Hello,

We supply small food makers who bottle cream, sauces and honey by hand. We want to offer them an air-driven paste filling machine with one nozzle and its own conveyor. We expect to sell about 300 a year.

It must fill round bottles 50 to 85 mm across and 100 to 250 mm tall, with necks from 14 mm inside. Doses run from 100 to 900 ml, within 1 %. At 500 ml we need eight bottles a minute, with products up to 2 Pa s (honey warmed to 40 °C) and only 4 bar of air. The nozzle must not drip between bottles.

The machine should hold 30 litres of product. Staff fill it from buckets, so no part may stand higher than 1650 mm. The floor space is 2.3 m along the conveyor by 2.4 m across, on concrete that may be drilled. Ten bottles must be able to queue before the nozzle, and the conveyor carries up to 12 kg. Filled bottles slide onto a packing table 820 mm high, with a step down of 10 mm at most. The empty machine should weigh no more than 115 kg.

The room is at 10 to 35 °C. The machine is wiped down, and the parts that touch food are washed at 75 °C. Whatever holds the stock of product, and any product pipe, must come off without tools. On site there is 220 V, 50 Hz single phase, and air at 4 to 6 bar in 8 mm tube. A stop button at either end of the operator's area must halt every movement, and nothing may start again by itself.

The builder is a general machinery firm with sheet metal, machining and welding shops. It has outside suppliers for castings, mouldings, extrusions, rubber, grinding, coatings, pneumatics and controls.

Regards

# The design

**A measured dose of something thick**

The dose comes first. Filling by time and pressure is simple, but the flow follows viscosity, and a few degrees on honey would use up the 1 %. A piston displaces a volume whatever the product is, so I take a piston.

For 900 ml I compare a short fat barrel with a long thin one. At 100 mm bore, 1 ml (the tolerance at 100 ml) is 0.13 mm of stroke. At 66 mm bore it is 0.29 mm, which a switch has a better chance of repeating. With a standard 300 mm air cylinder the 66 barrel sweeps π/4 · 66² · 300 = 1026 ml.

The cylinder's bore follows from the flow. I allow 2 s for 500 ml, or 250 ml/s. At 2 Pa s, an 8 mm spout 25.5 mm long drops about 1.3 bar, and a 19 mm hose 780 mm long about 1.2 bar. A 50 mm cylinder at 4 bar gives 785 N, only 2.3 bar on the product, and fails. A 63 gives 1247 N, or 3.6 bar. That leaves 1.1 bar for the valve, hose tails and nozzle body. They need about 1.2, so the fill takes a little over 2 s.

At 6 bar of air a blocked nozzle stalls the piston at 1870 N / 3421 mm² = 5.5 bar. With the regulator turned up to 7 it makes 6.4. The braided nitrile hose is specified for 10 bar at 40 °C, where braided PVC would bear only 6.7.

**Where the hopper can stand**

The shortest product path has the dosing valve right over the bottle. The chain is at 824 mm, a 250 mm bottle reaches 1074, the nozzle takes 96 and half the valve 38. The hopper's rim lies 513 above the valve's axis, so it would stand at 1721 mm, over the limit. I put the filler on its own stand behind the conveyor, barrel axis at 965, and lead a hose to a nozzle on a mast. The rim comes to 1478. The price is 0.22 litre of product left in the hose.

The barrel points at the conveyor. Laid parallel it would save depth, but its outlet would look along the chain and the hose would need another quarter turn, at about 0.16 bar per 100 mm. The floor space allows the crosswise layout.

The hopper is a 410 mm drum on a cone of about 50°, holding 38 litres to the brim. The cone is spun and the drum rolled from 1 mm 304 sheet.

**Opening and shutting the flow**

Check valves would rely on the product to close them, and on the suction stroke there is at most 1 bar to do it. I use a driven core, 50 mm across with passages of 23 and 24 mm, that turns 90° and joins the barrel to hopper or hose. A 32 x 100 cylinder works it through a 70.7 mm lever. At both ends of the swing the arm is 50 mm, so the weaker pull at 4 bar still gives 276 N · 0.05 m = 13.8 N m. The core is 316, ground and hard-chromed, because bare stainless on stainless would gall.

The nozzle shuts at its mouth. A plunger with an O-ring goes down the spout and ends level with its lip, so no column of product is left to drip. The ring seals over the last 20 mm of the 30 mm stroke, so no length has to be set.

The piston is acetal on two O-rings. Washed at 75 °C it outgrows the steel barrel by 94e-6 · 55 · 65.3 = 0.34 mm, so I give it 0.7. A floating joint lets it follow the barrel. The dose is set by a screw that carries the rear switch, 1.25 mm or 4.3 ml a turn.

The piston's 1870 N runs 53 mm above the base, a moment of 99 N m. The base is a 1.2 mm folded trough, and its top would flex under that, so ribs beneath carry the screws of three supports out to its sides, and a channel stiffens it under the fourth. On the filling stroke the barrel is pulled forward and held by friction under two caps. At only 5 kN in each of four M8 screws, 4 · 5 · 2 · 0.15 = 6 kN holds it.

**Bottles that wait while the chain runs**

Held bottles must slide on whatever carries them. A fabric belt smeared with honey would grip, so I choose a stainless slat chain, 101.6 wide. With 12 kg of bottles held back and friction of 0.3 the pull is about 90 N. At the sprocket's 61.6 mm radius that is 5.5 N m, and the gearmotor gives 16. At 27 rpm the chain runs 10.3 m/min.

Two small air gates stand one bottle apart: one stops the bottle under the nozzle, the other holds the queue. Both slide along a slotted beam to suit the bottle. The sensor's post and block stand between their cylinders, and straight blades could close only to a bottle of about 65 mm, so each blade steps 8 mm inward ahead of the block.

The frame is two 304 channels, 1.5 mm thick and 156 deep, because the chain round its wheels is 136 across. Making channels and base from 3 mm sheet would add about 18 kg and break the mass limit. The chain slides on UHMW-PE strips, slotted because plastic grows far more than steel.

The nozzle's carriage rides on two 25 mm tubes and hangs from an M12 screw, which locks itself. Its mouth travels from 28 to 277 mm above the chain.

**Making 300 a year**

That is too few to justify moulds or press tools. Sheet is laser-cut and folded, with plain bends the brake can reach; the base's round shoulders are rolled. The steel food parts below the hopper are turned from 316, and the ferrules on valve and nozzle are welded right through so that no crevice stays inside. Plates are milled from 6061 with their main bores in one set-up. Stand posts, rails and beam are sawn from extrusions. I buy the chain, gearmotor, five cylinders, valves, bearings, feet, rail clamps, sanitary clamps, hose and electrics.

**Order of assembly**

Weld legs, hopper, valve, nozzle, post and box first. Build up the front channel with its bearing, rollers, shafts and guards, then close it with the rear channel, already carrying mast blocks and gate valves. Add the legs, thread the chain, then fit the end caps, gearmotor, rails, gates and mast. On the filler, fix cylinder and piston to the base, slide the barrel with its valve over the piston, link the lever, and add stand and hopper. Box, hose, tubes and cables come last.

**Check against the brief**

- Dose 100 to 900 ml: met, from 0 to 1026. Within 1 %: not shown. In a refill of 1.8 s, switch, PLC and valve must repeat the stop within 18 ms. A 100 ml refill at the speed for 500 would leave them 3.6, so it must be throttled to suit the dose. Their scatter and the hose's stretch have to be tested; if they are too much, the piston needs a fixed stop.
- Eight a minute: to be tested. My budget is 1.3 s to move bottles, 0.5 to open, 2.1 to fill, 0.5 to shut, 0.4 for the gate and 1.8 to refill: 6.6 s, or 9 a minute. Cold honey will be slower.
- Bottles: met for height and from 50 to 85 mm across. The gate blades close to 46 mm apart, and where their tips reach it, 10 mm short of its middle, a 50 mm bottle is 2 · √(25² - 10²) = 45.8 mm wide. The sensor's probe then ends 33 mm from the bottle, and its range has to be tested. At 85 mm its block is turned 8° on the post, to look at the nozzle's axis. At 250 mm there are 27 mm under the mouth, and at 85 mm across the drawn-back gate blades clear by 7. The 8 mm stream leaves only 3 mm each side in a 14 mm neck, so rails and exit gate must be set closely.
- Drips: to be tested.
- 30 litres: met, 38 to the brim. Height: met, 1478 of 1650.
- Floor: met, 2028 x 2116 of 2300 x 2400.
- Queue: met, 11 bottles of 85 mm. Load of 12 kg: met, with 5.5 of the gearmotor's 16 N m.
- Table: met, 3 mm down from the dead plate.
- Mass: to be weighed. I aimed at 89 kg; the pieces add up to about 103, still under 115, but the guards, valves and other parts I ask for must fit into the 12 left.
- 10 to 35 °C: the wear strips need 3.1 mm of their 4 mm slot play, so the dead plate's two inner screws and the two strip screws at the infeed end, which pass through them into plain weld nuts, are drawn up only snug, with thread lock. The rail faces grow 177e-6 · 15 · 2020 = 5.4 mm past the rails when warm. Cut flush they would press on their end plugs, so they are 6 mm short, and a punch mark through the rail's back slot holds each at mid-length: to be tested.
- 75 °C wash: met for the piston by its play, and for the hose by nitrile rubber specified for 90 °C, 15 above the wash; braided PVC would soften. The hose's 3 mm wall is thin for rubber, so a sample's pressure and bend have to be tested.
- Off without tools: met for hopper and hose, by wing-nut clamps. Valve and barrel need tools.
- Wiping down: still open. The slots of beam, gate arms, carriage spacer and guide rails catch product and need cover strips, and the box's main switch and speed controller need splash covers.
- Supplies: met, 220 V at up to 1 A, and air from 4 bar into an 8 mm push-in fitting.
- Stops: partly missed. Both buttons drop a safety relay that cuts motor, solenoids and air, and only Start resets it. But the filler's button sits some 560 mm behind the conveyor, a long reach from the front, and core, nozzle and gates may make a last move while the air vents. The conveyor's front needs an emergency stop at the infeed end, and those three need 5/3 valves with vented centres, at the cost of four coils, plugs with more pins and a larger PLC. How far they coast, and whether a core caught half-way lets the hopper run out through an open nozzle, has to be tested.

Weak spots remain. Nozzle, gates and valve lever are unguarded, and the lever passes the hopper clamp at 26 mm. A hood with a door switch on the safety relay must enclose nozzle and gates, its bottle openings worked out against reach, and a fixed cover the lever, with the clamp still free to open. Through the open hopper a finger can reach the turning core, 62 mm below the cone, so the hopper needs a fixed grid, and a switch that drops the safety relay when it comes off. None of the changes I ask for is in the model that follows, and all of them hold up its release. After a stop, air stays shut in the main cylinder and must be bled before service. Each of its ports needs a vent valve that opens when the safety relay drops. The stand's feet are only 234 mm apart, so it tips at about 8° empty and 6° full, and must be anchored: four M8 anchors, one for each foot, go in the box. The hopper is 304, which salty sauce can pit overnight. Whether your customers would leave it in that long I still have to ask; if so, the hopper must be 316.

design.py (build123d, millimetres) builds the pieces and their assembly, and ends with product, the parts list, where each made piece names the folder of its shop programs. Its other words: bodies: what moves as one, the first standing still; joins: how the copies of a body hold; joints: a tree, each at 0 in the pose drawn; stops: copies that meet at the end of a range; loops: pins that close a linkage; couples: gears, screws, belts and cables; order: each copy with the way it comes from, and how far; show: about six seconds of the product at work; carries: the load of its use; yearly: how many are made in a year; spec: the ratings, loads, sizes and flows of such a product; drives: what moves each axis; tools: tool points with their payload; harnesses: wires and cables with their ends, holds and runs, cut to length. Part 1 of 7:

FILE: design.py
"""Single-head pneumatic paste filler with slat conveyor."""
from functools import cache
from math import asin, atan2, cos, degrees, hypot, pi, radians, sin, tan

from build123d import *


# ---------------------------------------------------------------- conveyor
CONVEYOR_L = 2000
FRAME_Y = 70  # outer faces of the side plates
FRAME_Z, FRAME_H, FRAME_T, FRAME_R = 660, 156, 1.5, 3
FRAME_TOP, FRAME_IN = FRAME_Z + FRAME_H, FRAME_Y - FRAME_T
PLATE_L = CONVEYOR_L - 6
TRACK_W, LEDGE_W, FOOT_FLANGE_W = 45, 16, 25  # top flange under the chain and beside the wheels, bottom flange
TRACK_L, STRIP_T = 1720, 5
STRIP_GROWTH, STRIP_HOLE, STRIP_SINK = 8, 5, 10  # slots let the plastic strips grow with heat
DEAD_PLATE_L, DEAD_PLATE_T, DEAD_SCREW_XS, LEDGE_SCREW_Y = 48, 2, (968, 988), 60
LEDGE_SCREW_XS = (-DEAD_SCREW_XS[0], *DEAD_SCREW_XS)
TRACK_SCREWS = [(x, 38) for x in range(-820, 821, 328)]
SPACER_XS, SPACER_ZS, SPACER_D = range(-722, 723, 361), (671, 786), 12
SPACER_HOLE = 16
END_CAP_T, END_CAP_W, END_CAP_H, END_CAP_Z = 1.5, 24, 160, 740.5
END_SCREW_X, END_SCREW_ZS = 986, range(679, 796, 58)
SPARE_HOLE_XS = (-770, 800)
CHAIN_PITCH, CHAIN_W, HINGE_W, KNUCKLE_D, CHAIN_PIN_D = 38.1, 101.6, 42, 12.4, 6.35  # ISO 4348 straight-running chain
SLAT_T, SLAT_LIFT, SLAT_GAP = 3, 3.4, 1.6
TEETH, RUN_LINKS = 10, 48
PITCH_R = CHAIN_PITCH / 2 / sin(radians(180 / TEETH))
SHAFT_Z, DRIVE_X = 756, 927
IDLER_X = DRIVE_X - RUN_LINKS * CHAIN_PITCH
CHAIN_TOP = SHAFT_Z + PITCH_R + SLAT_LIFT + SLAT_T
WHEEL_D, GAP_D, GAP_R, IDLER_BORE, ROLLER_D, ROLLER_L, ROLLER_HUB_D = 123, 14, PITCH_R + 0.7, 36, 33.8, 84, 16
SHAFT_D, JOURNAL_D, MOTOR_SHAFT_D, SHAFT_SHOULDER, SHAFT_PLAY = 25, 20, 17, 46, 0.02
SHAFT_ENDS, MOTOR_KEY_W, MOTOR_KEY_L, MOTOR_KEY_SINK = (-132, 66), 5, 40, 3  # keyed shaft 17
MOTOR_KEY_Z = SHAFT_ENDS[0] + 4 + MOTOR_KEY_L / 2
KEY_W, KEY_H, KEY_L, KEY_SINK, HUB_KEYWAY = 8, 7, 36, 4, 3.3  # DIN 6885
SHAFT_KEYWAYS = [(SHAFT_D, 0, KEY_L, KEY_W, KEY_SINK), (MOTOR_SHAFT_D, MOTOR_KEY_Z, MOTOR_KEY_L, MOTOR_KEY_W, MOTOR_KEY_SINK)]
BEARING_D, BEARING_W, BEARING_BOLTS = 42, 12, 71
IDLER_SEAT_D = JOURNAL_D + 0.01  # k6
GEARHEAD_W, GEARHEAD_L, GEARHEAD_FLANGE, MOTOR_L, MOTOR_BOLTS, SLEEVE_D = 90, 120, 10, 145, 68, 25  # right-angle gearhead with hollow shaft
MOTOR_PLATE_L, MOTOR_PLATE_T, SHAFT_HOLE, TERMINAL_BOX_AT = 96, 12, 28, (-130, -113)
GEARHEAD_LUG = (18, 62, 12)
TAKE_UP_X, TAKE_UP_L, TAKE_UP_H, TAKE_UP_T = -905, 100, 50, 20
TAKE_UP_TRAVEL, TAKE_UP_POCKET = 35, 16
TAKE_UP_HOLES = [(x, z) for x in (-28, 42) for z in (-18, 18)]
JACK_L = 70
LEG_XS, LEG_D, BOW_Y, BOW_Z, BOW_R, BOW_END_Z = (-590, 590), 50.8, 231, 221, 70, 55
BOW_WALL, LEG_WALL, LEG_PLATE_T, LEG_BOLTS = 2, 1.5, 4, (86, 114)
LEG_PLUG_RIM, LEG_PLUG_H, NOTCH_TIP = 3, 16, 10
BOW_PATH = [(-BOW_Y, BOW_END_Z + LEG_PLUG_RIM - BOW_Z), (-BOW_Y, 0), (BOW_Y, 0), (BOW_Y, BOW_END_Z + LEG_PLUG_RIM - BOW_Z)]  # y, z
PAD_T = 8
GUARD_L, GUARD_T, GUARD_GAP, CHAIN_SAG = 190, 1, 2, 4  # round both chain wheels
GUARD_X = (PLATE_L - GUARD_L) / 2
GUARD_HOLES = [(x, side * LEG_BOLTS[1] / 2) for x in (-65, 65) for side in (-1, 1)]

# ---------------------------------------------------------------- guide rails
RAIL_L, RAIL_H, RAIL_T, RAIL_FACE_T, RAIL_GAP, RAIL_Z = 2020, 20, 14, 4, 72, 860
RAIL_FACE_GROWTH = 6  # the plastic faces are cut short, as they grow past the rails with heat
RAIL_BACK = RAIL_GAP / 2 + RAIL_FACE_T + RAIL_T
BRACKET_XS = {-1: (-511, 511), 1: (-490, 550)}  # front, rear
BRACKET_W, BRACKET_H, BRACKET_T, BRACKET_NOSE, FORK_H = 46, 72, 16, 58, 34
BRACKET_HOLES, BRACKET_REACH, BRACKET_SEAT = 48, 40, 10
POST_D, POST_Z, POST_L = 15, 688, 135
HEAD_Z, HEAD_W, HEAD_H = POST_Z + POST_L, 36, 54
HEAD_HOLE = 22
RAIL_ROD_D, RAIL_ROD_L, ROD_FLATS = 12, 140, (10, 3, 11)  # flats: across, from, to
RAIL_KNOB_D, FORK_GAP, RAIL_SLOT_DEPTH, RAIL_END_SCREW = 46, 9.5, 8.5, 11
EYE_T, EYE_WALL, EYE_BOLT_L, KNOB_HOLE, CLAMP_PLAY = 9, 4, 31, 18, 0.06  # eye bolts M8 draw rod and post tight in their forks

# ---------------------------------------------------------------- gates and bottle sensor
GRID, CORE_D, PROFILE_CAP_T = 50, 10, 4  # profiles with slot B10
BEAM_X, BEAM_L = 79, 614
ARM_Z, ARM_L = SPACER_ZS[1], 150
BEAM_Z, BEAM_FRONT = ARM_Z - GRID / 2, -FRAME_Y - GRID
BEAM_BOLTS = [(BEAM_X + dx, BEAM_Z + dz) for dx in (-230, 230) for dz in (-GRID / 2, GRID / 2)]
ARMS = ((71, -1), (208, 1))  # x, and the side that faces away from the nozzle; closed up to bottles 50 across
GATE_Y, GATE_Z, GATE_STROKE = -248, 873, 40  # rear face and axis of the cylinders
GATE_L, GATE_H, GATE_T, GATE_RODS, GATE_PLATE_T = 98, 62, 25, 28, 12
GATE_HOLES, GATE_PORTS, FINGER_HOLES, FINGER_HOLE_X = (25, 77), (12, 68), (-16, 0), 4
GATE_BRACKET_T, GATE_BRACKET_H, GATE_BRACKET_X, GATE_FOOT_HOLES = 3, 97, 13, (22, 82)
GATE_EDGE_HOLES = [(side * 27.5, sum(GATE_HOLES) / 2) for side in (-1, 1)]  # across and along the cylinder
FINGER_L, FINGER_H, FINGER_T, FINGER_TOP = 86, 30, 3, 33
FINGER_STEP, FINGER_STEP_YS = 8, (20, 34)  # the blades step toward the bottle ahead of the sensor's block
CORNER_L, CORNER_H, CORNER_T, CORNER_HOLE = 45, 32, 5, 26
SENSOR_POST_Y, SENSOR_POST_Z, SENSOR_POST_D, SENSOR_Z = -134, 706, 12, 997
SENSOR_POST_HOLE, SENSOR_KNOB_D, KNOB_STUD, SENSOR_BLOCK_H, SENSOR_FOOT_HOLE = 12.1, 22, 8, 16, -17
SENSOR_OFFSET, SENSOR_D, SENSOR_L, SENSOR_Y = 17, 6, 130, -188  # the probe looks at the nozzle's axis, and goes down between the gates

# ---------------------------------------------------------------- mast and nozzle
MAST_X, MAST_Y, COLUMN_SPAN, COLUMN_D, MAST_TOP = 140, 105, 166, 25, 1385
SENSOR_POST_X = MAST_X - SENSOR_OFFSET
SENSOR_REACH = ARMS[1][0] - GRID / 2 - SENSOR_POST_X
MAST_BLOCK_ZS, MAST_BLOCK_T, MAST_BOLTS, MAST_WEB = (700, 770), 20, 100, 25
BACKING_W, BACKING_T, BACKING_L = 20, 10, 140  # bars inside the rear side plate, behind mast and box post
COLUMN_WALL, COLUMN_PLUG_H = 2, 12
GUIDE_BUSH_D, LIFT_BUSH_D, LIFT_BUSH_FLANGE = 28, 12, 1
COLUMN_Z = MAST_BLOCK_ZS[0] - MAST_BLOCK_T / 2
MAST_PLATE_T, HEAD_PLATE_L, HEAD_PLATE_W = 15, 206, 40
CARRIAGE_L, CARRIAGE_W, CARRIAGE_Z, CARRIAGE_GAP = 220, 80, 1228, 66
CARRIAGE_TOP = CARRIAGE_Z + MAST_PLATE_T
CARRIAGE_SPACER_AT, NOZZLE_ARM_HOLES = (34, -13), [(-12, -49), (12, -49)]  # from the lift screw
LIFT_D, LIFT_PITCH, LIFT_JOURNAL_D, LIFT_END_Z = 12, 1.75, 10, 1010
LIFT_NUT_L, LIFT_NUT_FLANGE, LIFT_NUT_BOLTS, COLLAR_L = 20, 6, 28, 10
WHEEL_SEAT, WHEEL_FLAT, STOP_HOLE = 21, (19, 9), 14  # in a handwheel's hub; its flat, from the screw's end
LIFT_WHEEL_D, DOSE_WHEEL_D, WHEEL_HUB_D, WHEEL_HUB_L, WHEEL_SCREW_Z = 80, 63, 26, 22, 7
NOZZLE_ARM_T = 8
COMPACT_W, COMPACT_L, COMPACT_BOLTS, COMPACT_PORT, STEM_LIFT = 47, 54, 34, 8.2, 30  # compact cylinder, bore 32
COMPACT_CAP, COMPACT_PISTON, COMPACT_ROD_OUT = 5, 10, 5
PILLAR_L, PILLAR_HOLE = 43, 12
NOZZLE_Z = CARRIAGE_TOP - COMPACT_L - PILLAR_L  # top of the nozzle's flange
NOZZLE_D, NOZZLE_FLANGE_T, NOZZLE_BODY_L, TIP_D, TIP_L = 28, 8, 56, 10, 40
INLET_DROP, INLET_REACH, INLET_ANGLE = 34, 40, 65
STEM_D, NOZZLE_BORE, INLET_SEAT, INLET_FLAT = 10, 16, 10, 30
STEM_TOP, STEM_END = PILLAR_L - COMPACT_ROD_OUT - STEM_LIFT, -NOZZLE_BODY_L - TIP_L
SPOUT_BORE, SPOUT_FUNNEL, PLUNGER_D, PLUNGER_L = 8, (12, 3.5), 7.8, 34  # funnel: across, deep
PLUNGER_RING_Z, PLUNGER_GROOVE_D, PLUNGER_GROOVE_W = STEM_END + 5, 5.5, 2
TIP_THREAD, GLAND_THREAD, GLAND_L, STEM_GUIDE = (22, 1), (16, 1), 8, 16
NOZZLE_END, TIP_FLOOR, STEM_FLATS = -NOZZLE_BODY_L - 9, -11, (8, STEM_TOP - 8, STEM_TOP - 2)

# ---------------------------------------------------------------- stand and filler base
FILLER_X = -140
STAND_YS, STAND_POSTS, STAND_Z, STAND_BAR_L = (648, 1728), 234, 42, 288
BAR_W, BAR_T, BAR_PORTS = 50, 25, 30
SPINE_BOLTS, ANGLE_L, ANGLE_T, ANGLE_HOLE = 84, 30, 4, 17
BASE_Y, BASE_L, BASE_W, BASE_Z, BASE_H, BASE_R = 628, 1142, 270, 768, 144, 26
BASE_T, PANEL_INSET, PANEL_FLANGE = 1.2, 3, 50
BASE_TOP, BASE_END = BASE_Z + BASE_H, BASE_Y + BASE_L
STAND_POST_L = BASE_Z - STAND_Z - 2 * BAR_T
ARCH_Y, ARCH_L, ARCH_H, ARCH_R = 1212, 560, 65, 55
RIB_T, RIB_H, RIB_FLANGE, RIB_SEAT_W, RIB_NOTCH = 1.5, 62, 24, 104, 27  # cross ribs under the dosing unit
STIFFENER_H, CYLINDER_STIFFENER_L, PIVOT_STIFFENER_L = 13, 212, 280  # channels under the rear cylinder plate and the pivot block
RIB_MOUNTS = [(60, -46), (-60, -46)]  # x, z of the tie mounts on a rib
TAB_T, TAB_H, TAB_SCREW_Z, PANEL_SCREW_Z = 5, 48, 780, 876
FRONT_SWITCHES, FRONT_SWITCH_Z = 196, 868
POWER_SWITCH_AT, PEDAL_SOCKET_AT, RATING_PLATE_AT = (1630, 860), (1676, 794), (1212, 865)  # y, z on the right side
BANK_X, BANK_Z, REGULATOR_X, REGULATOR_Z = -95, 862, -200, 850
AIR_UNIT_W, AIR_AXIS, NIPPLE_L, PORT_DEPTH = 40, 22, 10, 8  # shut-off valve and regulator
DUMP_L, DUMP_H, DUMP_W, DUMP_PORTS, DUMP_COIL, DUMP_COIL_X = 44, 27, 18, 16, 26, 47
DUMP_GLAND_AT, DUMP_GROMMET_AT = (68, 27.5), (-100, 781)  # x, y on the valve; x, z in the rear panel
GATE_BANK_X, GATE_BANK_Z, BANK_FEET, BANK_FOOT_T = 420, 730, 76, 5
STATION_PITCH, OUTLET_X, BANK_H, BANK_BOLTS, REGULATOR_BOLTS = 19, 9.5, 52, 40, 28
COIL_X, SECOND_COIL_X, COIL_H, SOFT_START_L = 56, 31, 20, 30
GROMMETS = [(-192, 1335), (-192, 1560), (-196, 1075), (-196, 1105), (-80, 735), (-80, 712)]  # x, y in the base's top
LEAD_GROMMETS, GROMMET_HOLE, GROMMET_BORE, LEAD_D = [(-215, 1305), (-46, 1400)], 14, 8, 3.5

# ---------------------------------------------------------------- dosing unit
AXIS_Z = 965
AXIS_H = AXIS_Z - BASE_TOP
BARREL_Y, BARREL_L, BARREL_D = 760, 424, 73  # the clamp's middle
BARREL_BORE, STROKE, DRAWN_BACK = 66, 300, 200
PISTON_L, PISTON_GROOVES, PISTON_GROOVE_D, PISTON_GROOVE_W, PISTON_HOLE, PISTON_STUD = 44, (10, 35), 60, 4.8, 35, 28
PISTON_PLAY = 0.7
FLOAT_L, FLOAT_D, FLOAT_CASE_L, FLOAT_PLAY, ROD_THREAD, ROD_HOLE = 83, 41, 56, 1, (16, 1.5), 26  # floating joint between rod and piston
ROD_NUT_SEAT, ROD_END_SEAT = 10, 7  # thread left for the lock nuts on both cylinders' rods
SUPPORT_W, SADDLE_T, SADDLE_YS, SADDLE_CAP_H, SADDLE_BOLTS, SADDLE_FEET = 116, 25, (820, 1170), 44, 96, 80
CYLINDER_Y, CYLINDER_L, CYLINDER_W, CYLINDER_CAP, CYLINDER_BOLTS = 1237, 421, 75, 40.5, 56.5  # ISO 15552, bore 63
CYLINDER_SPIGOT, ROD_SHOULDER, CYLINDER_TUBE_W = 45, 37, 72
SENSOR_SLOT_AT, SENSOR_SLOT_W, SENSOR_SLOT_DEPTH = 15, 5.2, 5
CYLINDER_PLATE_T, CYLINDER_PLATE_H, CYLINDER_FEET = 20, 91, 30
ROD_Y = CYLINDER_Y - ROD_SHOULDER - STROKE + DRAWN_BACK  # the rod's shoulder
PISTON_Y = ROD_Y - ROD_NUT_SEAT - FLOAT_L  # the piston's back
FRONT_SWITCH_Y, REED_LUG, SLOT_REED_H = CYLINDER_Y + 60, 8, 9
SLIDER_Y, SLIDER_L = FRONT_SWITCH_Y + DRAWN_BACK, 24
SLIDER_LIFT, SLIDER_TOE, WAVE_WASHER_T = 0.5, 14, 0.5  # the slider's sole over the base
DOSE_OFFSET, DOSE_H, DOSE_D, DOSE_PITCH, DOSE_WHEEL_Y = 47, 19, 8, 1.25, 1774
DOSE_X, DOSE_Z, DOSE_START = FILLER_X + DOSE_OFFSET, BASE_TOP + DOSE_H, CYLINDER_Y - 18
SCALE_Y, SCALE_L, SCALE_W = CYLINDER_Y + CYLINDER_CAP + 1, 338, 5
TICK_ML, TICKS, TICK_LS, TICK_W, TICK_DEPTH = 50, 21, (4, 2), 0.15, 0.3  # 0 to 1000 ml, read at the front end of the slider's reed switch
TICK_START, TICK_PITCH = FRONT_SWITCH_Y - SLIDER_L / 2 - SCALE_Y, 1000 * TICK_ML / (pi / 4 * BARREL_BORE ** 2)

# ---------------------------------------------------------------- rotary valve and hopper
VALVE_Y, VALVE_D, VALVE_L = 680, 76, 70
PLUG_D, PORT_D, PORT_SEAT, CORE_JOURNAL_D, CORE_GROOVE, CORE_SQUARE = 50, 24, 32, 20, 21, 14
CORE_GROOVE_D, CORE_GROOVE_W, CORE_HOLE, CORE_CORNER = 45.8, 3.4, 16, 3.5
CORE_PLAY, JOURNAL_PLAY, SPIGOT_PLAY, SPIGOT_L, BUSH_PRESS = 0.1, 0.06, 0.03, 5, 0.05  # hard chrome takes 0.03 of the first two
NECK_D, OUTLET_NECK_D, NECK_WALL, STUB_H, TORCH_ROOM = 38, 28, 2, 3, 10  # the ferrules are butt-welded to stubs, right through their wall
NECK_BORE, FUNNEL_DEPTH = NECK_D - 2 * NECK_WALL, 16
COVER_T, COVER_BOLT_R, BUSH_D, BUSH_L, BUSH_FLANGE = 10, 31.5, 24, 6, 2
BUSH_FLOOR, COVER_SINK = BUSH_L + 0.5 - SPIGOT_L, 5
OUTLET_Y, HOPPER_JOINT_Z = 600, 1030
HOPPER_FLANGE, OUTLET_FLANGE, BARREL_FLANGE, NOZZLE_FLANGE = 64, 50.5, 91, 34  # ISO 2852 and DIN 32676 clamp faces
FLANGE_EDGE, FLANGE_SLOPE, GASKET_T, GASKET_FREE_T = 2.85, tan(radians(20)), 2, 2.4
BEAD_INSET, BEAD_R, BEAD_DEPTH = 7, 1, 0.8  # the gasket's groove, on the flange's diameter less the inset
HOSE_D, HOSE_BORE, TAIL_L, HOSE_STOP = 25, 19, 36, 14
TAIL_BORE, TAIL_COLLAR_D, BARB_D = 15, 22, 20.5
BARBS = [corner for z in range(-TAIL_L, -HOSE_STOP - 6, 7) for corner in ((HOSE_BORE, z), (BARB_D, z + 5), (HOSE_BORE, z + 6))]  # diameter, z
VALVE_STROKE, VALVE_SWING, LEVER_W, LEVER_T, LEVER_OFFSET = 100, 90, 30, 10, 63
LEVER_R = VALVE_STROKE / 2 / sin(radians(VALVE_SWING / 2))
LINK_X = FILLER_X - LEVER_OFFSET - LEVER_T - 9  # plane of the valve cylinder
PIVOT_Y, PIVOT_Z, PIVOT_D, PIVOT_FEET, PIVOT_FOOT_T, PIVOT_GAP = 995, 942, 10, 44, 8, 16.4
ROUND_PIVOT, ROUND_D, ROUND_CHAMBER, ROUND_PORTS, ROD_END_L = 182, 39, (36, 162), (26, 172), 43  # round cylinder, bore 32, from the pivot
LEVER_ARM, PIVOT_REACH = LEVER_R * cos(radians(VALVE_SWING / 2)), hypot(PIVOT_Y - VALVE_Y, AXIS_Z - PIVOT_Z)
LEVER_ANGLE = VALVE_SWING / 2 - degrees(asin(LEVER_ARM / PIVOT_REACH) + atan2(AXIS_Z - PIVOT_Z, PIVOT_Y - VALVE_Y))  # both ends of the pin's swing lie in line with the pivot
PIN_Y, PIN_Z = VALVE_Y - LEVER_R * sin(radians(LEVER_ANGLE)), AXIS_Z + LEVER_R * cos(radians(LEVER_ANGLE))
LINK_L = hypot(PIVOT_Y - PIN_Y, PIN_Z - PIVOT_Z)
LINK_WAY = (0, (PIN_Y - PIVOT_Y) / LINK_L, (PIN_Z - PIVOT_Z) / LINK_L)
HOPPER_D, HOPPER_T, HOPPER_NECK_D, HOPPER_BORE, RIM_D = 410, 1, 51, 48, 6
CONE_Z, DRUM_Z, HOPPER_TOP = 1052, 1265, 1478

# ---------------------------------------------------------------- control box
BOX_X, BOX_Y, BOX_Z = 646, 290, 1078  # middle of the lower front edge
BOX_W, BOX_D, BOX_H, BOX_T, BOX_APRON, BOX_LEAN = 240, 180, 236, 1.2, 61, 15
BOX_BACK = BOX_Y + BOX_D
SCREEN_W, SCREEN_H, SCREEN_CUT, SCREEN_DEPTH, SCREEN_UP = 204, 146, (192, 134), 34, 88
SCREEN_CLIPS = [(side, y) for side in (-1, 1) for y in (-15, 45)]
BUTTON_SPAN, BUTTON_H, BUTTON_HOLE, SOCKET_HOLE = 96, 37, 22.3, 16.2
BUTTON_DEPTH, BUTTON_ROW, CONTROLLER_DEPTH = 38, 17, 90
CONTROLLER_AT, CONTROLLER_CUT, CONTROLLER_BOLTS = (112, 74), (52, 80), 90  # y, z on the right side
SOCKETS, GLAND_AT = [(-64, 70), (95, 30), (95, 76), (95, 122)], (-98, 125)
BOX_POST_D, BOX_POST_Y, BOX_FLANGE_W, BOX_FLANGE_T, BOX_FLANGE_BOLTS = 38, BOX_Y + BOX_D / 2, 76, 5, 56
BOX_POST_Z, BOX_POST_R, BOX_POST_WALL = 740, 76, 2
BOX_POST_REACH = BOX_POST_Y - FRAME_Y - BOX_FLANGE_T
BOX_POST_PATH = [(0, 0), (BOX_POST_REACH, 0), (BOX_POST_REACH, BOX_Z - BOX_FLANGE_T - BOX_POST_Z)]  # y, z
MAIN_SWITCH_AT, MAIN_SWITCH_CUT, MAIN_SWITCH_DEPTH = (112, 62), (22, 28.5), 17  # y, z on the left side
SWITCH_TAB_ROWS, SWITCH_TAB_PITCH = (0, 10), 11
OPENING_W, OPENING_H, DOOR_W, DOOR_H, DOOR_T, SEAL_T, SEAL_FREE_T = 200, 200, 216, 220, 1.5, 2, 3
DOOR_Y, DOOR_Z = BOX_BACK + SEAL_T, BOX_Z + BOX_H / 2  # inner face and middle
HINGE_X, HINGE_Y, HINGE_ZS = BOX_X - 115, BOX_BACK + 6, (DOOR_Z - 65, DOOR_Z + 65)
LOCK_AT = (94, -55)  # x, z from the door's middle
DOOR_SWING = 120

# ---------------------------------------------------------------- electrics
DIN_H, LONG_RAIL, SHORT_RAIL, ENTRY_H = 7.5, 124, 90, 18  # top-hat rails, and the wire entries over them
DOOR_RAIL_AT, BOX_RAIL_AT, BASE_RAIL_AT = (28, 30), (122, 165), (1606, 830)  # x, z on the door; y, z on the left sides
ROOF_RAIL_AT, ROOF_RAIL_L, SAFETY_SIZE = (30, 103), 60, (18, 90, 56, 4)  # x, y under the box's roof
PLC_SIZE, SUPPLY_SIZE, BREAKER_SIZE, RELAY_SIZE = (60, 90, 49, 12), (35, 90, 55, 4), (36, 80, 62, 2), (14, 76, 50, 2)  # width, height, depth, ways
BOX_STRIP_SIZE, BASE_STRIP_SIZE = (54, 46, 40, 9), (90, 46, 40, 17)
EARTH_STUD_ATS, LOOM_STUD_AT = [(-52, 125), (-8, 112), (95, 162)], (10, 158)  # on the box's floor
DOOR_STUD_AT, BOND_STUD_AT = (-88, -30), (-8, -80)  # x, z on the door
BASE_STUD_AT, BASE_MOUNT_AT = (1530, 830), (-214, 1205)  # on the base's left side and under its top
SENSOR_MOUNT_AT = (20, 720)  # x, z of the tie mount for the sensor's lead, on the rear side plate
STUD_FLANGE, STUD_FLANGE_D, TIE_MOUNT_H, LUG_T, HOLD_PITCH = 1, 9, 9, 0.8, 140
PLUG_L, PIN_CIRCLE_R, CUP_END = 36, 4.2, 13
# Thread, pin diameter and (radius, contacts) of each ring. No plug enters another's socket; the motor's middle pin is its earth
INSERTS = {"Sensor": (16, 1.5, [(PIN_CIRCLE_R, 3)]), "Motor": (20, 1.5, [(6, 5), (0, 1)]), "Gate": (16, 1.5, [(PIN_CIRCLE_R, 4)]), "Filler": (16, 1, [(5.2, 9), (1.9, 3)]), "Pedal": (16, 1.5, [(PIN_CIRCLE_R, 2)])}
CONNECTORS = ("Sensor", "Motor", "Gate", "Filler")

G18, G38 = (9.73, 0.907), (16.66, 1.337)  # pipe threads: diameter, pitch
COARSE = {3: 0.5, 4: 0.7, 5: 0.8, 6: 1, 8: 1.25, 10: 1.5, 12: 1.75, 16: 2}
WELD_NUTS = {4: (9, 3.5), 5: (10, 4), 6: (11, 5), 8: (14, 6.5)}  # DIN 929: across flats, height
M10_SINK = 22.4  # ISO 10642
UP, DOWN, LEFT, RIGHT, FRONT, REAR = (0, 0, 1), (0, 0, -1), (-1, 0, 0), (1, 0, 0), (0, -1, 0), (0, 1, 0)
SIDES = (-1, 1)
CUT = Mode.SUBTRACT
STANDING = (Align.CENTER, Align.MIN)


# ================================================================ shared features
def on(x, y, z, way=UP, across=None):
    """A place whose z axis points along way and whose x axis along across."""
    return Location(Plane((x, y, z), across or (REAR if way[0] else RIGHT), way))


def grid(dx, dy):
    return [(i * dx / 2, j * dy / 2) for i in SIDES for j in SIDES]


def rail_holes(at, length):
    return [(at[0] + side * (length / 2 - 12), at[1]) for side in SIDES]


def boss(d, z0, z1, mode=Mode.ADD):
    with Locations((0, 0, (z0 + z1) / 2)):
        Cylinder(d / 2, abs(z1 - z0), mode=mode)


def pad(w, h, z0, z1, at=(0, 0), mode=Mode.ADD):
    with Locations((*at, (z0 + z1) / 2)):
        Box(w, h, abs(z1 - z0), mode=mode)


def drill(d, depth, *places):
    """Holes that go in against each place's z axis."""
    with Locations(*places):
        boss(d, -depth, 0, CUT)


def hexagon(flats, z0, z1, mode=Mode.ADD):
    with BuildSketch(Plane.XY.offset(z0)) as outline:
        RegularPolygon(flats / 2, 6, major_radius=False)
    extrude(outline.sketch, z1 - z0, mode=mode)


def turn(*corners, mode=Mode.ADD):
    """Revolves an outline of (diameter, z) corners about z."""
    with BuildPart(mode=Mode.PRIVATE) as body:
        with BuildSketch(Plane.XZ):
            Polygon(*[(d / 2, z) for d, z in corners], align=None)
        revolve(axis=Axis.Z)
    add(body.part, mode=mode)


def relief(size):
    """Diameter and width of the groove in which an outside thread ends, after DIN 76."""
    d, pitch = size if isinstance(size, tuple) else (size, COARSE[size])
    return round(d - 1.55 * pitch, 1), 2 * pitch


def thread_relief(size, shoulder, way):
    """Cuts that groove beside a shoulder; the thread runs on along z that way."""
    neck, width = relief(size)
    turn((neck, shoulder), (2 * neck, shoulder), (2 * neck, shoulder + way * width), (neck, shoulder + way * width), mode=CUT)


def inner_relief(size):
    """The like for an inside thread."""
    return size[0] + 0.3, 2 * size[1]


def spanner_flats(across, start, end):
    with GridLocations(2 * across, 0, 2, 1):
        pad(across, 2 * across, start, end, mode=CUT)


def folded(corners, thickness, radius):
    """Section of a folded sheet; corners lie on its outside, radius is the inner one. Where it bends back, they lie inside and the inner radius is larger by the thickness."""
    sections = []
    for side in (Side.LEFT, Side.RIGHT):
        with BuildSketch() as section:
            with BuildLine():
                FilletPolyline(*corners, radius=radius + thickness)
                offset(amount=thickness, side=side)
            make_face()
        sections.append(section.sketch)
    return min(sections, key=lambda s: s.area)


def bent_tube(corners, d, wall, radius):
    """A tube along (y, z) corners."""
    with BuildPart() as tube:
        with BuildLine(Plane.YZ) as path:
            FilletPolyline(*corners, radius=radius)
        start, toward = Vector(0, *corners[0]), Vector(0, *corners[1])
        with BuildSketch(Plane(start, RIGHT, toward - start)):
            Circle(d / 2)
            Circle(d / 2 - wall, mode=CUT)
        sweep(path=path.wire())
    return tube.part


# ================================================================ standard parts
@cache
def make_cap_screw(d, length):
    head, key = {4: (7, 3), 5: (8.5, 4), 6: (10, 5), 8: (13, 6), 10: (16, 8), 12: (18, 10)}[d]
    with BuildPart() as screw:
        turn((0, -length), (d - 1, -length), (d, 0.5 - length), (d, 0), (head, 0), (head, 0.9 * d), (head - 0.2 * d, d), (0, d))
        hexagon(key, 0.45 * d, d, CUT)
    return screw.part


def domed_screw(d, length, head, high):
    with BuildPart() as screw:
        with BuildSketch(Plane.XZ):
            with BuildLine():
                Polyline((0.2 * head, high), (0, high), (0, -length), (d / 2 - 0.5, -length), (d / 2, 0.5 - length), (d / 2, 0), (head / 2, 0), (head / 2, 0.2 * high))
                RadiusArc((head / 2, 0.2 * high), (0.2 * head, high), -0.55 * head)
            make_face()
        revolve(axis=Axis.Z)
    return screw.part


@cache
def make_button_screw(d, length):
    head, key = {4: (7.6, 2.5), 5: (9.5, 3), 6: (10.5, 4), 8: (14, 5)}[d]
    with BuildPart() as screw:
        add(domed_screw(d, length, head, 0.55 * d))
        hexagon(key, 0.2 * d, d, CUT)
    return screw.part


@cache
def make_truss_screw(d, length):
    with BuildPart() as screw:
        add(domed_screw(d, length, {6: 15, 8: 19, 10: 23}[d], 0.55 * d))
        with PolarLocations(0, 2, angular_range=180):
            pad(d, 0.2 * d, 0.2 * d, d, mode=CUT)  # cross recess
    return screw.part


@cache
def make_countersunk_screw(d, length):
    with BuildPart() as screw:
        turn((0, -length), (d - 0.8, -length), (d, 0.4 - length), (d, -0.62 * d), (2.24 * d, 0), (0, 0))
        hexagon(0.625 * d, -0.44 * d, 0, CUT)
    return screw.part


@cache
def make_set_screw(d, length):
    with BuildPart() as screw:
        turn((0, -length), (d - 1.2, -length), (d, 0.6 - length), (d, 0), (0, 0))
        hexagon(d / 2, -d / 2, 0, CUT)
    return screw.part


@cache
def make_nut(d):
    flats, high = {4: (7, 3.2), 5: (8, 4.7), 6: (10, 5.2), 8: (13, 6.8), 10: (16, 8.4)}[d]
    with BuildPart() as nut:
        hexagon(flats, 0, high)
        boss(d, 0, high, CUT)
    return nut.part


@cache
def make_lock_nut(d):  # with nylon insert
    rim, high = {4: (6.6, 5), 6: (9.4, 7), 10: (15, 11.4)}[d]
    with BuildPart() as nut:
        add(make_nut(d))
        turn((d, 0), (rim, 0), (rim, high - 1), (rim - 1.4, high), (d, high))
    return nut.part


@cache
def make_weld_nut(d):
    flats, high = WELD_NUTS[d]
    with BuildPart() as nut:
        hexagon(flats, 0, high)
        boss(d, 0, high, CUT)
    return nut.part


@cache
def make_thin_nut(d):
    with BuildPart() as nut:
        hexagon({10: 16, 12: 18, 16: 24}[d], 0, d / 2)
        boss(d, 0, d / 2, CUT)
    return nut.part


@cache
def make_weld_stud(length):
    with BuildPart() as stud:
        turn((0, 0), (STUD_FLANGE_D, 0), (STUD_FLANGE_D, STUD_FLANGE), (4, STUD_FLANGE), (4, length), (0, length))
    return stud.part


@cache
def make_tie_mount():
    """Tapped M4; the bundle runs along y."""
    with BuildPart() as mount:
        with BuildSketch(Plane.XY.offset(STUD_FLANGE)):
            RectangleRounded(12, 12, 2)
        extrude(amount=TIE_MOUNT_H - STUD_FLANGE)
        pad(12, 5, TIE_MOUNT_H - 3, TIE_MOUNT_H - 1.5, mode=CUT)
        boss(4, 0, TIE_MOUNT_H - 2, CUT)
    return mount.part


@cache
def make_panel_nut(d):
    with BuildPart() as nut:
        hexagon(d + 4, 0, 3)
        boss(d, 0, 3, CUT)
    return nut.part


@cache
def make_ring(bore, outside, width):
    """A washer, a flat seal or one ring of a bearing."""
    with BuildPart() as ring:
        turn((bore, 0), (outside, 0), (outside, width), (bore, width))
    return ring.part


@cache
def make_o_ring(bore, cord):
    with BuildPart() as ring:
        Torus((bore + cord) / 2, cord / 2)
    return ring.part


@cache
def make_collar(bore):
    with BuildPart() as collar:
        add(make_ring(bore, bore + 10, COLLAR_L))
        drill(5, 7, on(bore / 2 + 5, 0, COLLAR_L / 2, RIGHT))
    return collar.part


def star_grip(across, lobes):
    """Origin under the hub."""
    with BuildPart() as grip:
        with BuildSketch(Plane.XY.offset(0.38 * across)) as star:
            Circle(across / 2)
            with PolarLocations(0.52 * across, lobes):
                Circle(across / lobes, mode=CUT)
            fillet(star.vertices(), 0.04 * across)
        extrude(amount=0.3 * across)
        boss(0.46 * across, 0, 0.38 * across)
    return grip.part


@cache
def make_rail_knob():
    with BuildPart() as knob:
        add(star_grip(RAIL_KNOB_D, 4))
        boss(8, 0, KNOB_HOLE, CUT)
    return knob.part


@cache
def make_sensor_knob():
    with BuildPart() as knob:
        add(star_grip(SENSOR_KNOB_D, 6))
        boss(5, -KNOB_STUD, 0)
    return knob.part


@cache
def make_eye_bolt(bar):
    """The bar runs through the eye along y; the shank points to +z."""
    with BuildPart() as bolt:
        turn((0, 0), (8, 0), (8, EYE_BOLT_L - 0.8), (6.4, EYE_BOLT_L), (0, EYE_BOLT_L))
        with BuildSketch(Plane.XZ):
            Circle(bar / 2 + EYE_WALL)
        extrude(amount=EYE_T / 2, both=True)
        drill(bar + CLAMP_PLAY, EYE_T, on(0, EYE_T / 2, CLAMP_PLAY / 2, REAR))
    return bolt.part


def wheel_grip(radius, z):
    with Locations((radius, 0, z)):
        turn((0, -5), (9, -5), (9, 3), (13, 5), (14, 27), (11, 30), (0, 30))


def make_lift_wheel():
    """A dished wheel with a scalloped rim; the hub stands on z = 0."""
    across = LIFT_WHEEL_D
    with BuildPart() as wheel:
        turn((LIFT_JOURNAL_D, 0), (WHEEL_HUB_D, 0), (WHEEL_HUB_D, 14), (across - 16, 18), (across - 14, 15), (across - 4, 15), (across, 18), (across, 26), (across - 4, 29),
             (across - 16, 29), (across - 20, 23), (LIFT_JOURNAL_D, WHEEL_HUB_L))
        with PolarLocations(across / 2 + 8.5, 12, 15):
            boss(20, 15, 29, CUT)
        wheel_grip(across / 2 - 7, 29)
        drill(5, WHEEL_HUB_D / 2, on(-WHEEL_HUB_D / 2, 0, WHEEL_SCREW_Z, LEFT))
    return wheel.part


def make_dose_wheel():
    """A wheel with three spokes; the hub stands on z = 0."""
    rim, z = (DOSE_WHEEL_D - 10) / 2, WHEEL_HUB_L - 4
    with BuildPart() as wheel:
        boss(DOSE_WHEEL_D, z - 5, z + 5)
        boss(DOSE_WHEEL_D - 20, z - 5, z + 5, CUT)
        fillet(wheel.edges().filter_by(GeomType.CIRCLE), 2.5)
        boss(WHEEL_HUB_D, 0, WHEEL_HUB_L)
        with PolarLocations(rim / 2, 3):
            pad(rim, 8, z - 2, z + 2)
        wheel_grip(rim, z + 5)
        boss(DOSE_D, 0, WHEEL_HUB_L, CUT)
        drill(5, WHEEL_HUB_D / 2, on(-WHEEL_HUB_D / 2, 0, WHEEL_SCREW_Z, LEFT))
    return wheel.part


def anchor_holes(across):
    drill(0.12 * across, PAD_T + 9, *[(side * 0.38 * across, 0, PAD_T + 9) for side in SIDES])


# The filler's stand is narrow: on site its feet are anchored to the floor through their holes, which lie clear of the foot bars.
@cache
def make_foot(across, d, top):
    """A swivel foot of pressed stainless steel, with two anchor holes; it stands on its pad."""
    cone = 0.37 * across
    with BuildPart() as foot:
        turn((0, cone - 5), (0.2 * across, cone - 5), (0.5 * across, PAD_T + 3), (across - 6, PAD_T + 3), (across - 6, PAD_T), (across, PAD_T), (across, PAD_T + 4), (across - 4, PAD_T + 6),
             (0.58 * across, PAD_T + 7), (0.3 * across, cone), (d, cone + 1), (d, top), (0, top))
        hexagon(d + 2, cone + 1, cone + 6)
        anchor_holes(across)
    return foot.part


@cache
def make_foot_pad(across):
    with BuildPart() as rubber:
        turn((0, 0), (across - 2, 0), (across, 1), (across, PAD_T), (0, PAD_T))
        anchor_holes(across)
    return rubber.part


@cache
def make_slot_nut():
    """M6 for slot B10; origin on the profile's face, the slot runs along x."""
    with BuildPart() as nut:
        with BuildSketch(Plane.YZ):
            Polygon((0, -2), (4.9, -2), (4.9, -6), (9.5, -6), (9.5, -9), (7.5, -11), (0, -11), align=None)
            mirror(about=Plane.YZ)
        extrude(amount=10, both=True)
        Hole(3)
    return nut.part


FITTING_L, ELBOW_H, ELBOW_L, UNION_L = 18, 12, 20, 36  # to the tube's mouth


@cache
def make_fitting(tube):
    """A straight push-in fitting, G1/8; origin on its seat."""
    with BuildPart() as fitting:
        turn((0, -5), (G18[0], -5), (G18[0], 0), (tube + 5, 0), (tube + 5, FITTING_L), (0, FITTING_L))
        hexagon(14, 0, 7)
        boss(tube, 2, FITTING_L, CUT)
        boss(tube - 2, -5, 2, CUT)
    return fitting.part


@cache
def make_union():
    half = [(4, 0), (4, 2), (6, 2), (6, UNION_L / 2), (13, UNION_L / 2), (13, 16), (9, 16), (9, 14), (13, 14), (13, 4), (10, 3), (10, 0)]
    with BuildPart() as union:
        turn(*half)
        mirror(about=Plane.XY)
    return union.part


def make_branch_fitting():
    with BuildPart() as fitting:
        boss(G18[0], -5, 0)
        hexagon(14, 0, 8)
        with BuildSketch(Plane.XY.offset(8)):
            SlotCenterToCenter(14, 14)
        extrude(amount=24)
        drill(8, 16, (-7, 0, 32), (7, 0, 32))
        pad(18, 5, 11, 16, mode=CUT)
        boss(6, -5, 11, CUT)
    return fitting.part


@cache
def make_elbow(thread, tube, throttle=False):
    """A push-in elbow whose mouth faces +x; a throttle has a needle screw on top."""
    with BuildPart() as elbow:
        boss(thread, -4.5, 0)
        boss(max(thread + 3, 12), 0, ELBOW_H + 7)
        if throttle:
            turn((0, ELBOW_H), (4, ELBOW_H), (4, ELBOW_H + 12), (8, ELBOW_H + 12), (8, ELBOW_H + 16), (0, ELBOW_H + 16))
        with Locations(on(0, 0, ELBOW_H, RIGHT)):
            boss(tube + 5, 0, ELBOW_L)
            boss(tube, 6, ELBOW_L, CUT)
            boss(thread / 3, 0, 6, CUT)
        boss(thread / 2, -4.5, ELBOW_H + 3, CUT)
    return elbow.part


def station_y(stations, k):
    """Station 0 is the supply, the others are valves."""
    return (k - stations / 2) * STATION_PITCH


def valve_manifold(stations):
    """Solenoid valves on a manifold with silencers; it lies on z = 0, the coils point to +x"""
    with BuildPart() as bank:
        pad(58, (stations + 1) * STATION_PITCH + 6, 0, 25)
        pad(24, 18, 25, BANK_H, (0, station_y(stations, 0)))
        drill(G18[0], 8, (0, station_y(stations, 0), BANK_H))
        with Locations(*[(side * 21, station_y(stations, 0)) for side in SIDES]):
            turn((0, 25), (12, 25), (12, 30), (8, 42), (0, 42))
        with Locations(*[(0, station_y(stations, k + 1)) for k in range(stations)]):
            pad(77, 18, 25, BANK_H, (3.5, 0))
            pad(28, 17, 27, BANK_H + COIL_H, (COIL_X, 0))
            drill(G18[0], 8, (-OUTLET_X, 0, BANK_H), (OUTLET_X, 0, BANK_H))
    return bank.part


def make_filler_valve_bank():
    """The piston's valve has a second coil and a closed centre."""
    with BuildPart() as bank:
        add(valve_manifold(3))
        pad(20, 17, BANK_H, BANK_H + COIL_H, (SECOND_COIL_X, station_y(3, 1)))
        drill(5, 12, *[on(side * BANK_BOLTS / 2, 0, 0, DOWN) for side in SIDES])
    return bank.part


def make_gate_valve_bank():
    with BuildPart() as bank:
        add(valve_manifold(2))
        pad(24, BANK_FEET + 12, 0, BANK_FOOT_T)
        drill(5.5, BANK_FOOT_T, *[(0, side * BANK_FEET / 2, BANK_FOOT_T) for side in SIDES])
    return bank.part


# ================================================================ conveyor
def side_plate(side, holes):
    """A channel whose outer face lies on y = 0 and lower edge on z = 0; holes are (diameter, [(x, height over the floor)])."""
    holes = holes + [
        (6.6, [(x, z) for x in SPACER_XS for z in SPACER_ZS]),
        (9, [(end * END_SCREW_X, z) for end in SIDES for z in END_SCREW_ZS]),
        (7, [(x, SHAFT_Z + k * BRACKET_HOLES / 2) for x in SPARE_HOLE_XS + BRACKET_XS[side] for k in SIDES]),
        (5.5, [(TAKE_UP_X + x, SHAFT_Z + z) for x, z in TAKE_UP_HOLES])]
    with BuildPart() as plate:
        with BuildSketch(Plane.YZ):
            add(folded([(-side * FOOT_FLANGE_W, 0), (0, 0), (0, FRAME_H), (-side * TRACK_W, FRAME_H)], FRAME_T, FRAME_R))
        extrude(amount=PLATE_L / 2, both=True)
        with BuildSketch(Plane.XY.offset(FRAME_H)):  # room for the chain round the wheels, wear strip screws
            with Locations(*[(end * PLATE_L / 2, -side * (LEDGE_W + TRACK_W / 2)) for end in SIDES]):
                RectangleRounded(PLATE_L - TRACK_L, TRACK_W, 4)
            with Locations(*[(x, side * (y - FRAME_Y)) for x, y in TRACK_SCREWS + [(x, LEDGE_SCREW_Y) for x in LEDGE_SCREW_XS]]):
                Circle(2.25)
        extrude(amount=-FRAME_T, mode=CUT)
        drill(6.6, FRAME_T, *[(x + k * LEG_BOLTS[0] / 2, side * (LEG_BOLTS[1] / 2 - FRAME_Y), FRAME_T) for x in LEG_XS for k in SIDES])
        drill(5.5, FRAME_T, *[(end * GUARD_X + x, y - side * FRAME_Y, FRAME_T) for end in SIDES for x, y in GUARD_HOLES if side * y > 0])
        with BuildSketch(Plane.XZ):
            for d, places in holes:
                with Locations(*[(x, z - FRAME_Z) for x, z in places]):
                    Circle(d / 2)
            with Locations((TAKE_UP_X, SHAFT_Z - FRAME_Z)):
                SlotCenterToCenter(TAKE_UP_TRAVEL, JOURNAL_D + 1)
        extrude(amount=FRAME_T, both=True, mode=CUT)
    return plate.part


BEARING_HOLES = [(DRIVE_X + k * BEARING_BOLTS / 2, SHAFT_Z) for k in SIDES]


def make_front_side_plate():
    return side_plate(-1, [(6.6, BEAM_BOLTS), (10.5, BEARING_HOLES)])


MOTOR_HOLES = [(DRIVE_X + x, SHAFT_Z + z) for x, z in grid(MOTOR_BOLTS, MOTOR_BOLTS)]
MAST_HOLES = [(MAST_X + k * MAST_BOLTS / 2, z) for z in MAST_BLOCK_ZS for k in SIDES]
BOX_POST_HOLES = [(BOX_X + x, BOX_POST_Z + z) for x, z in grid(BOX_FLANGE_BOLTS, BOX_FLANGE_BOLTS)]
GATE_BANK_HOLES = [(GATE_BANK_X, GATE_BANK_Z + k * BANK_FEET / 2) for k in SIDES]


def make_rear_side_plate():
    return side_plate(1, [(6.6, BOX_POST_HOLES), (10.5, BEARING_HOLES), (SHAFT_HOLE, [(DRIVE_X, SHAFT_Z)]), (9, MAST_HOLES), (5.5, GATE_BANK_HOLES), (4.5, [SENSOR_MOUNT_AT])])


@cache
def make_end_cap():
    """Origin in the middle of its outer face; the flanges point to -x."""
    half = FRAME_Y + END_CAP_T
    with BuildPart() as cap:
        with BuildSketch():
            add(folded([(-END_CAP_W, -half), (0, -half), (0, half), (-END_CAP_W, half)], END_CAP_T, END_CAP_T))
        extrude(amount=END_CAP_H / 2, both=True)
        drill(9, 2 * half, *[on(END_SCREW_X - CONVEYOR_L / 2, half, z - END_CAP_Z, REAR) for z in END_SCREW_ZS])
    return cap.part


def make_dead_plate():
    """It takes the bottles off the chain and covers the nip; origin in the middle of its outer edge."""
    with BuildPart() as plate:
        with BuildSketch():
            RectangleRounded(DEAD_PLATE_L, 2 * (FRAME_Y + END_CAP_T), 2 * END_CAP_T, align=(Align.MAX, Align.CENTER))
            with Locations(*[(x - CONVEYOR_L / 2, side * LEDGE_SCREW_Y) for x in DEAD_SCREW_XS for side in SIDES]):
                Circle(2.25, mode=CUT)
        extrude(amount=DEAD_PLATE_T)
    return plate.part


@cache
def make_wheel_guard():
    """A pan on the bottom flanges and, at -x, a bulkhead through which the chain returns."""
    axis = SHAFT_Z - FRAME_Z - FRAME_T
    top = axis + PITCH_R - KNUCKLE_D / 2 - GUARD_GAP
    with BuildPart() as guard:
        with BuildSketch(Plane.XZ):
            add(folded([(GUARD_L / 2, 0), (-GUARD_L / 2, 0), (-GUARD_L / 2, top)], GUARD_T, GUARD_T))
        extrude(amount=FRAME_IN - GUARD_GAP, both=True)
        with BuildSketch(Plane.YZ.offset(-GUARD_L / 2)) as window:
            with Locations((0, axis - PITCH_R - SLAT_LIFT - SLAT_T - CHAIN_SAG - GUARD_GAP)):
                Rectangle(CHAIN_W + 4 * GUARD_GAP, CHAIN_SAG + SLAT_T + 2 * GUARD_GAP, align=STANDING)
                Rectangle(HINGE_W + 4 * GUARD_GAP, CHAIN_SAG + SLAT_T + SLAT_LIFT + KNUCKLE_D / 2 + 2 * GUARD_GAP, align=STANDING)
            fillet(window.vertices(), GUARD_GAP)
        extrude(amount=GUARD_T, mode=CUT)
        drill(5.5, GUARD_T, *[(x, y, GUARD_T) for x, y in GUARD_HOLES])
        with BuildSketch():
            with GridLocations(30, 0, 4, 1):
                SlotOverall(60, 4, rotation=90)  # drains
        extrude(amount=GUARD_T, mode=CUT)
    return guard.part


@cache
def make_spacer():
    with BuildPart() as spacer:
        Cylinder(SPACER_D / 2, 2 * FRAME_IN)
        chamfer(spacer.edges().filter_by(GeomType.CIRCLE), 0.5)
        drill(6, SPACER_HOLE, on(0, 0, FRAME_IN), on(0, 0, -FRAME_IN, DOWN))
    return spacer.part


@cache
def make_return_roller():
    with BuildPart() as roller:
        Cylinder(ROLLER_D / 2, ROLLER_L)
        chamfer(roller.edges().filter_by(GeomType.CIRCLE), 1)
        Cylinder(ROLLER_HUB_D / 2, 2 * FRAME_IN - 2)
        Hole(SPACER_D / 2 + 0.1)
    return roller.part


STRIP_SLOTS = [(x, FRAME_Y - y) for x, y in sorted(TRACK_SCREWS + [(end * DEAD_SCREW_XS[0], LEDGE_SCREW_Y) for end in SIDES])]
STRIP_ANCHOR = STRIP_SLOTS.pop(len(STRIP_SLOTS) // 2)  # the one round hole

@cache
def make_wear_strip():
    """The outer edge lies on y = 0."""
    with BuildPart() as strip:
        with BuildSketch() as outline:
            Rectangle(CONVEYOR_L - 2 * END_CAP_W, LEDGE_W, align=STANDING)
            Rectangle(TRACK_L, FRAME_Y - HINGE_W / 2 - 1, align=STANDING)
            fillet(outline.vertices().filter_by(lambda v: abs(v.X) < TRACK_L / 2 + 1 and v.Y > 1), 6)
        extrude(amount=STRIP_T)
        with Locations((*STRIP_ANCHOR, STRIP_T)):
            CounterSinkHole(STRIP_HOLE / 2, STRIP_SINK / 2, counter_sink_angle=90)
        for width, depth, taper in ((STRIP_HOLE, STRIP_T, 0), (STRIP_SINK, (STRIP_SINK - STRIP_HOLE) / 2 + 1, 45)):
            with BuildSketch(Plane.XY.offset(STRIP_T)):
                with Locations(*STRIP_SLOTS):
                    SlotCenterToCenter(STRIP_GROWTH, width)
            extrude(amount=-depth, taper=taper, mode=CUT)
    return strip.part


def chain_link():
    """A slat from its pin at the origin toward +x: two knuckles here, one at the next pin."""
    with BuildPart() as link:
        with BuildSketch(Plane.XY.offset(SLAT_LIFT)):
            with Locations((CHAIN_PITCH / 2, 0)):
                Rectangle(CHAIN_PITCH - SLAT_GAP, CHAIN_W)
            Rectangle(KNUCKLE_D, HINGE_W / 2 + 0.5, mode=CUT)
            with Locations(*[(CHAIN_PITCH, side * 0.375 * HINGE_W) for side in SIDES]):
                Rectangle(KNUCKLE_D, HINGE_W / 4 + 0.5, mode=CUT)
        extrude(amount=SLAT_T)
        with Locations(on(0, 0, 0, REAR), on(0, 0, 0, FRONT)):
            boss(KNUCKLE_D, HINGE_W / 4 + 0.25, HINGE_W / 2)
        with Locations(on(0, 0, 0, REAR)):
            Cylinder(CHAIN_PIN_D / 2, HINGE_W - 2)
        with Locations(on(CHAIN_PITCH, 0, 0, REAR)):
            Cylinder(KNUCKLE_D / 2, HINGE_W / 2 - 0.5)
    return link.part


def make_slat_chain():
    """The closed loop; origin midway between the wheels."""
    half, step = RUN_LINKS * CHAIN_PITCH / 2, 360 / TEETH
    run = [Pos(k * CHAIN_PITCH - half, 0, PITCH_R) for k in range(RUN_LINKS)]
    wrap = [Pos(half, 0, 0) * Rot(0, k * step, 0) * Pos(0, 0, PITCH_R) * Rot(0, step / 2, 0) for k in range(TEETH // 2)]
    link = chain_link()
    with BuildPart() as chain:
        with Locations(*[Rot(0, over, 0) * place for over in (0, 180) for place in run + wrap]):
            add(link)
    return chain.part


def chain_wheel():
    with BuildPart() as wheel:
        with BuildSketch():
            Circle(WHEEL_D / 2)
            with PolarLocations(GAP_R, TEETH, 90):
                Circle(GAP_D / 2, mode=CUT)
        extrude(amount=HINGE_W / 2, both=True)
    return wheel.part


def make_drive_sprocket():
    with BuildPart() as sprocket:
        add(chain_wheel())
        Hole(SHAFT_D / 2)
        pad(KEY_W, 2 * HUB_KEYWAY, -HINGE_W / 2, HINGE_W / 2, (0, SHAFT_D / 2), CUT)  # keyed hub 25
        drill(6, 30, on(0, 40, 0, REAR))
        drill(7, 30, on(0, 62, 0, REAR))
    return sprocket.part


def make_idler_wheel():
    with BuildPart() as wheel:
        add(chain_wheel())
        Hole(IDLER_BORE / 2)
        drill(BEARING_D - 0.08, BEARING_W, on(0, 0, HINGE_W / 2), on(0, 0, -HINGE_W / 2, DOWN))  # housing seat 6004, tight in nylon
    return wheel.part


def make_drive_shaft():
    """It lies between two bearings; the gearhead slides onto its end at -z."""
    back, tip = SHAFT_ENDS
    end, journal, seat = (d - SHAFT_PLAY for d in (MOTOR_SHAFT_D, JOURNAL_D, SHAFT_D))
    with BuildPart() as shaft:
        turn((0, back), (end - 2, back), (end, back + 1), (end, -tip), (journal, 1.5 - tip), (journal, -SHAFT_SHOULDER), (seat, -SHAFT_SHOULDER),
             (seat, SHAFT_SHOULDER), (journal, SHAFT_SHOULDER), (journal, tip - 1), (journal - 2, tip), (0, tip))
        for d, z, length, width, sink in SHAFT_KEYWAYS:
            with BuildSketch(Plane.XZ.offset(-d / 2)):
                with Locations((0, z)):
                    SlotOverall(length, width, rotation=90)
            extrude(amount=sink, mode=CUT)
    return shaft.part


def make_key(width, height, length):
    with BuildPart() as key:
        with BuildSketch():
            SlotOverall(length, width, rotation=90)
        extrude(amount=height)
    return key.part
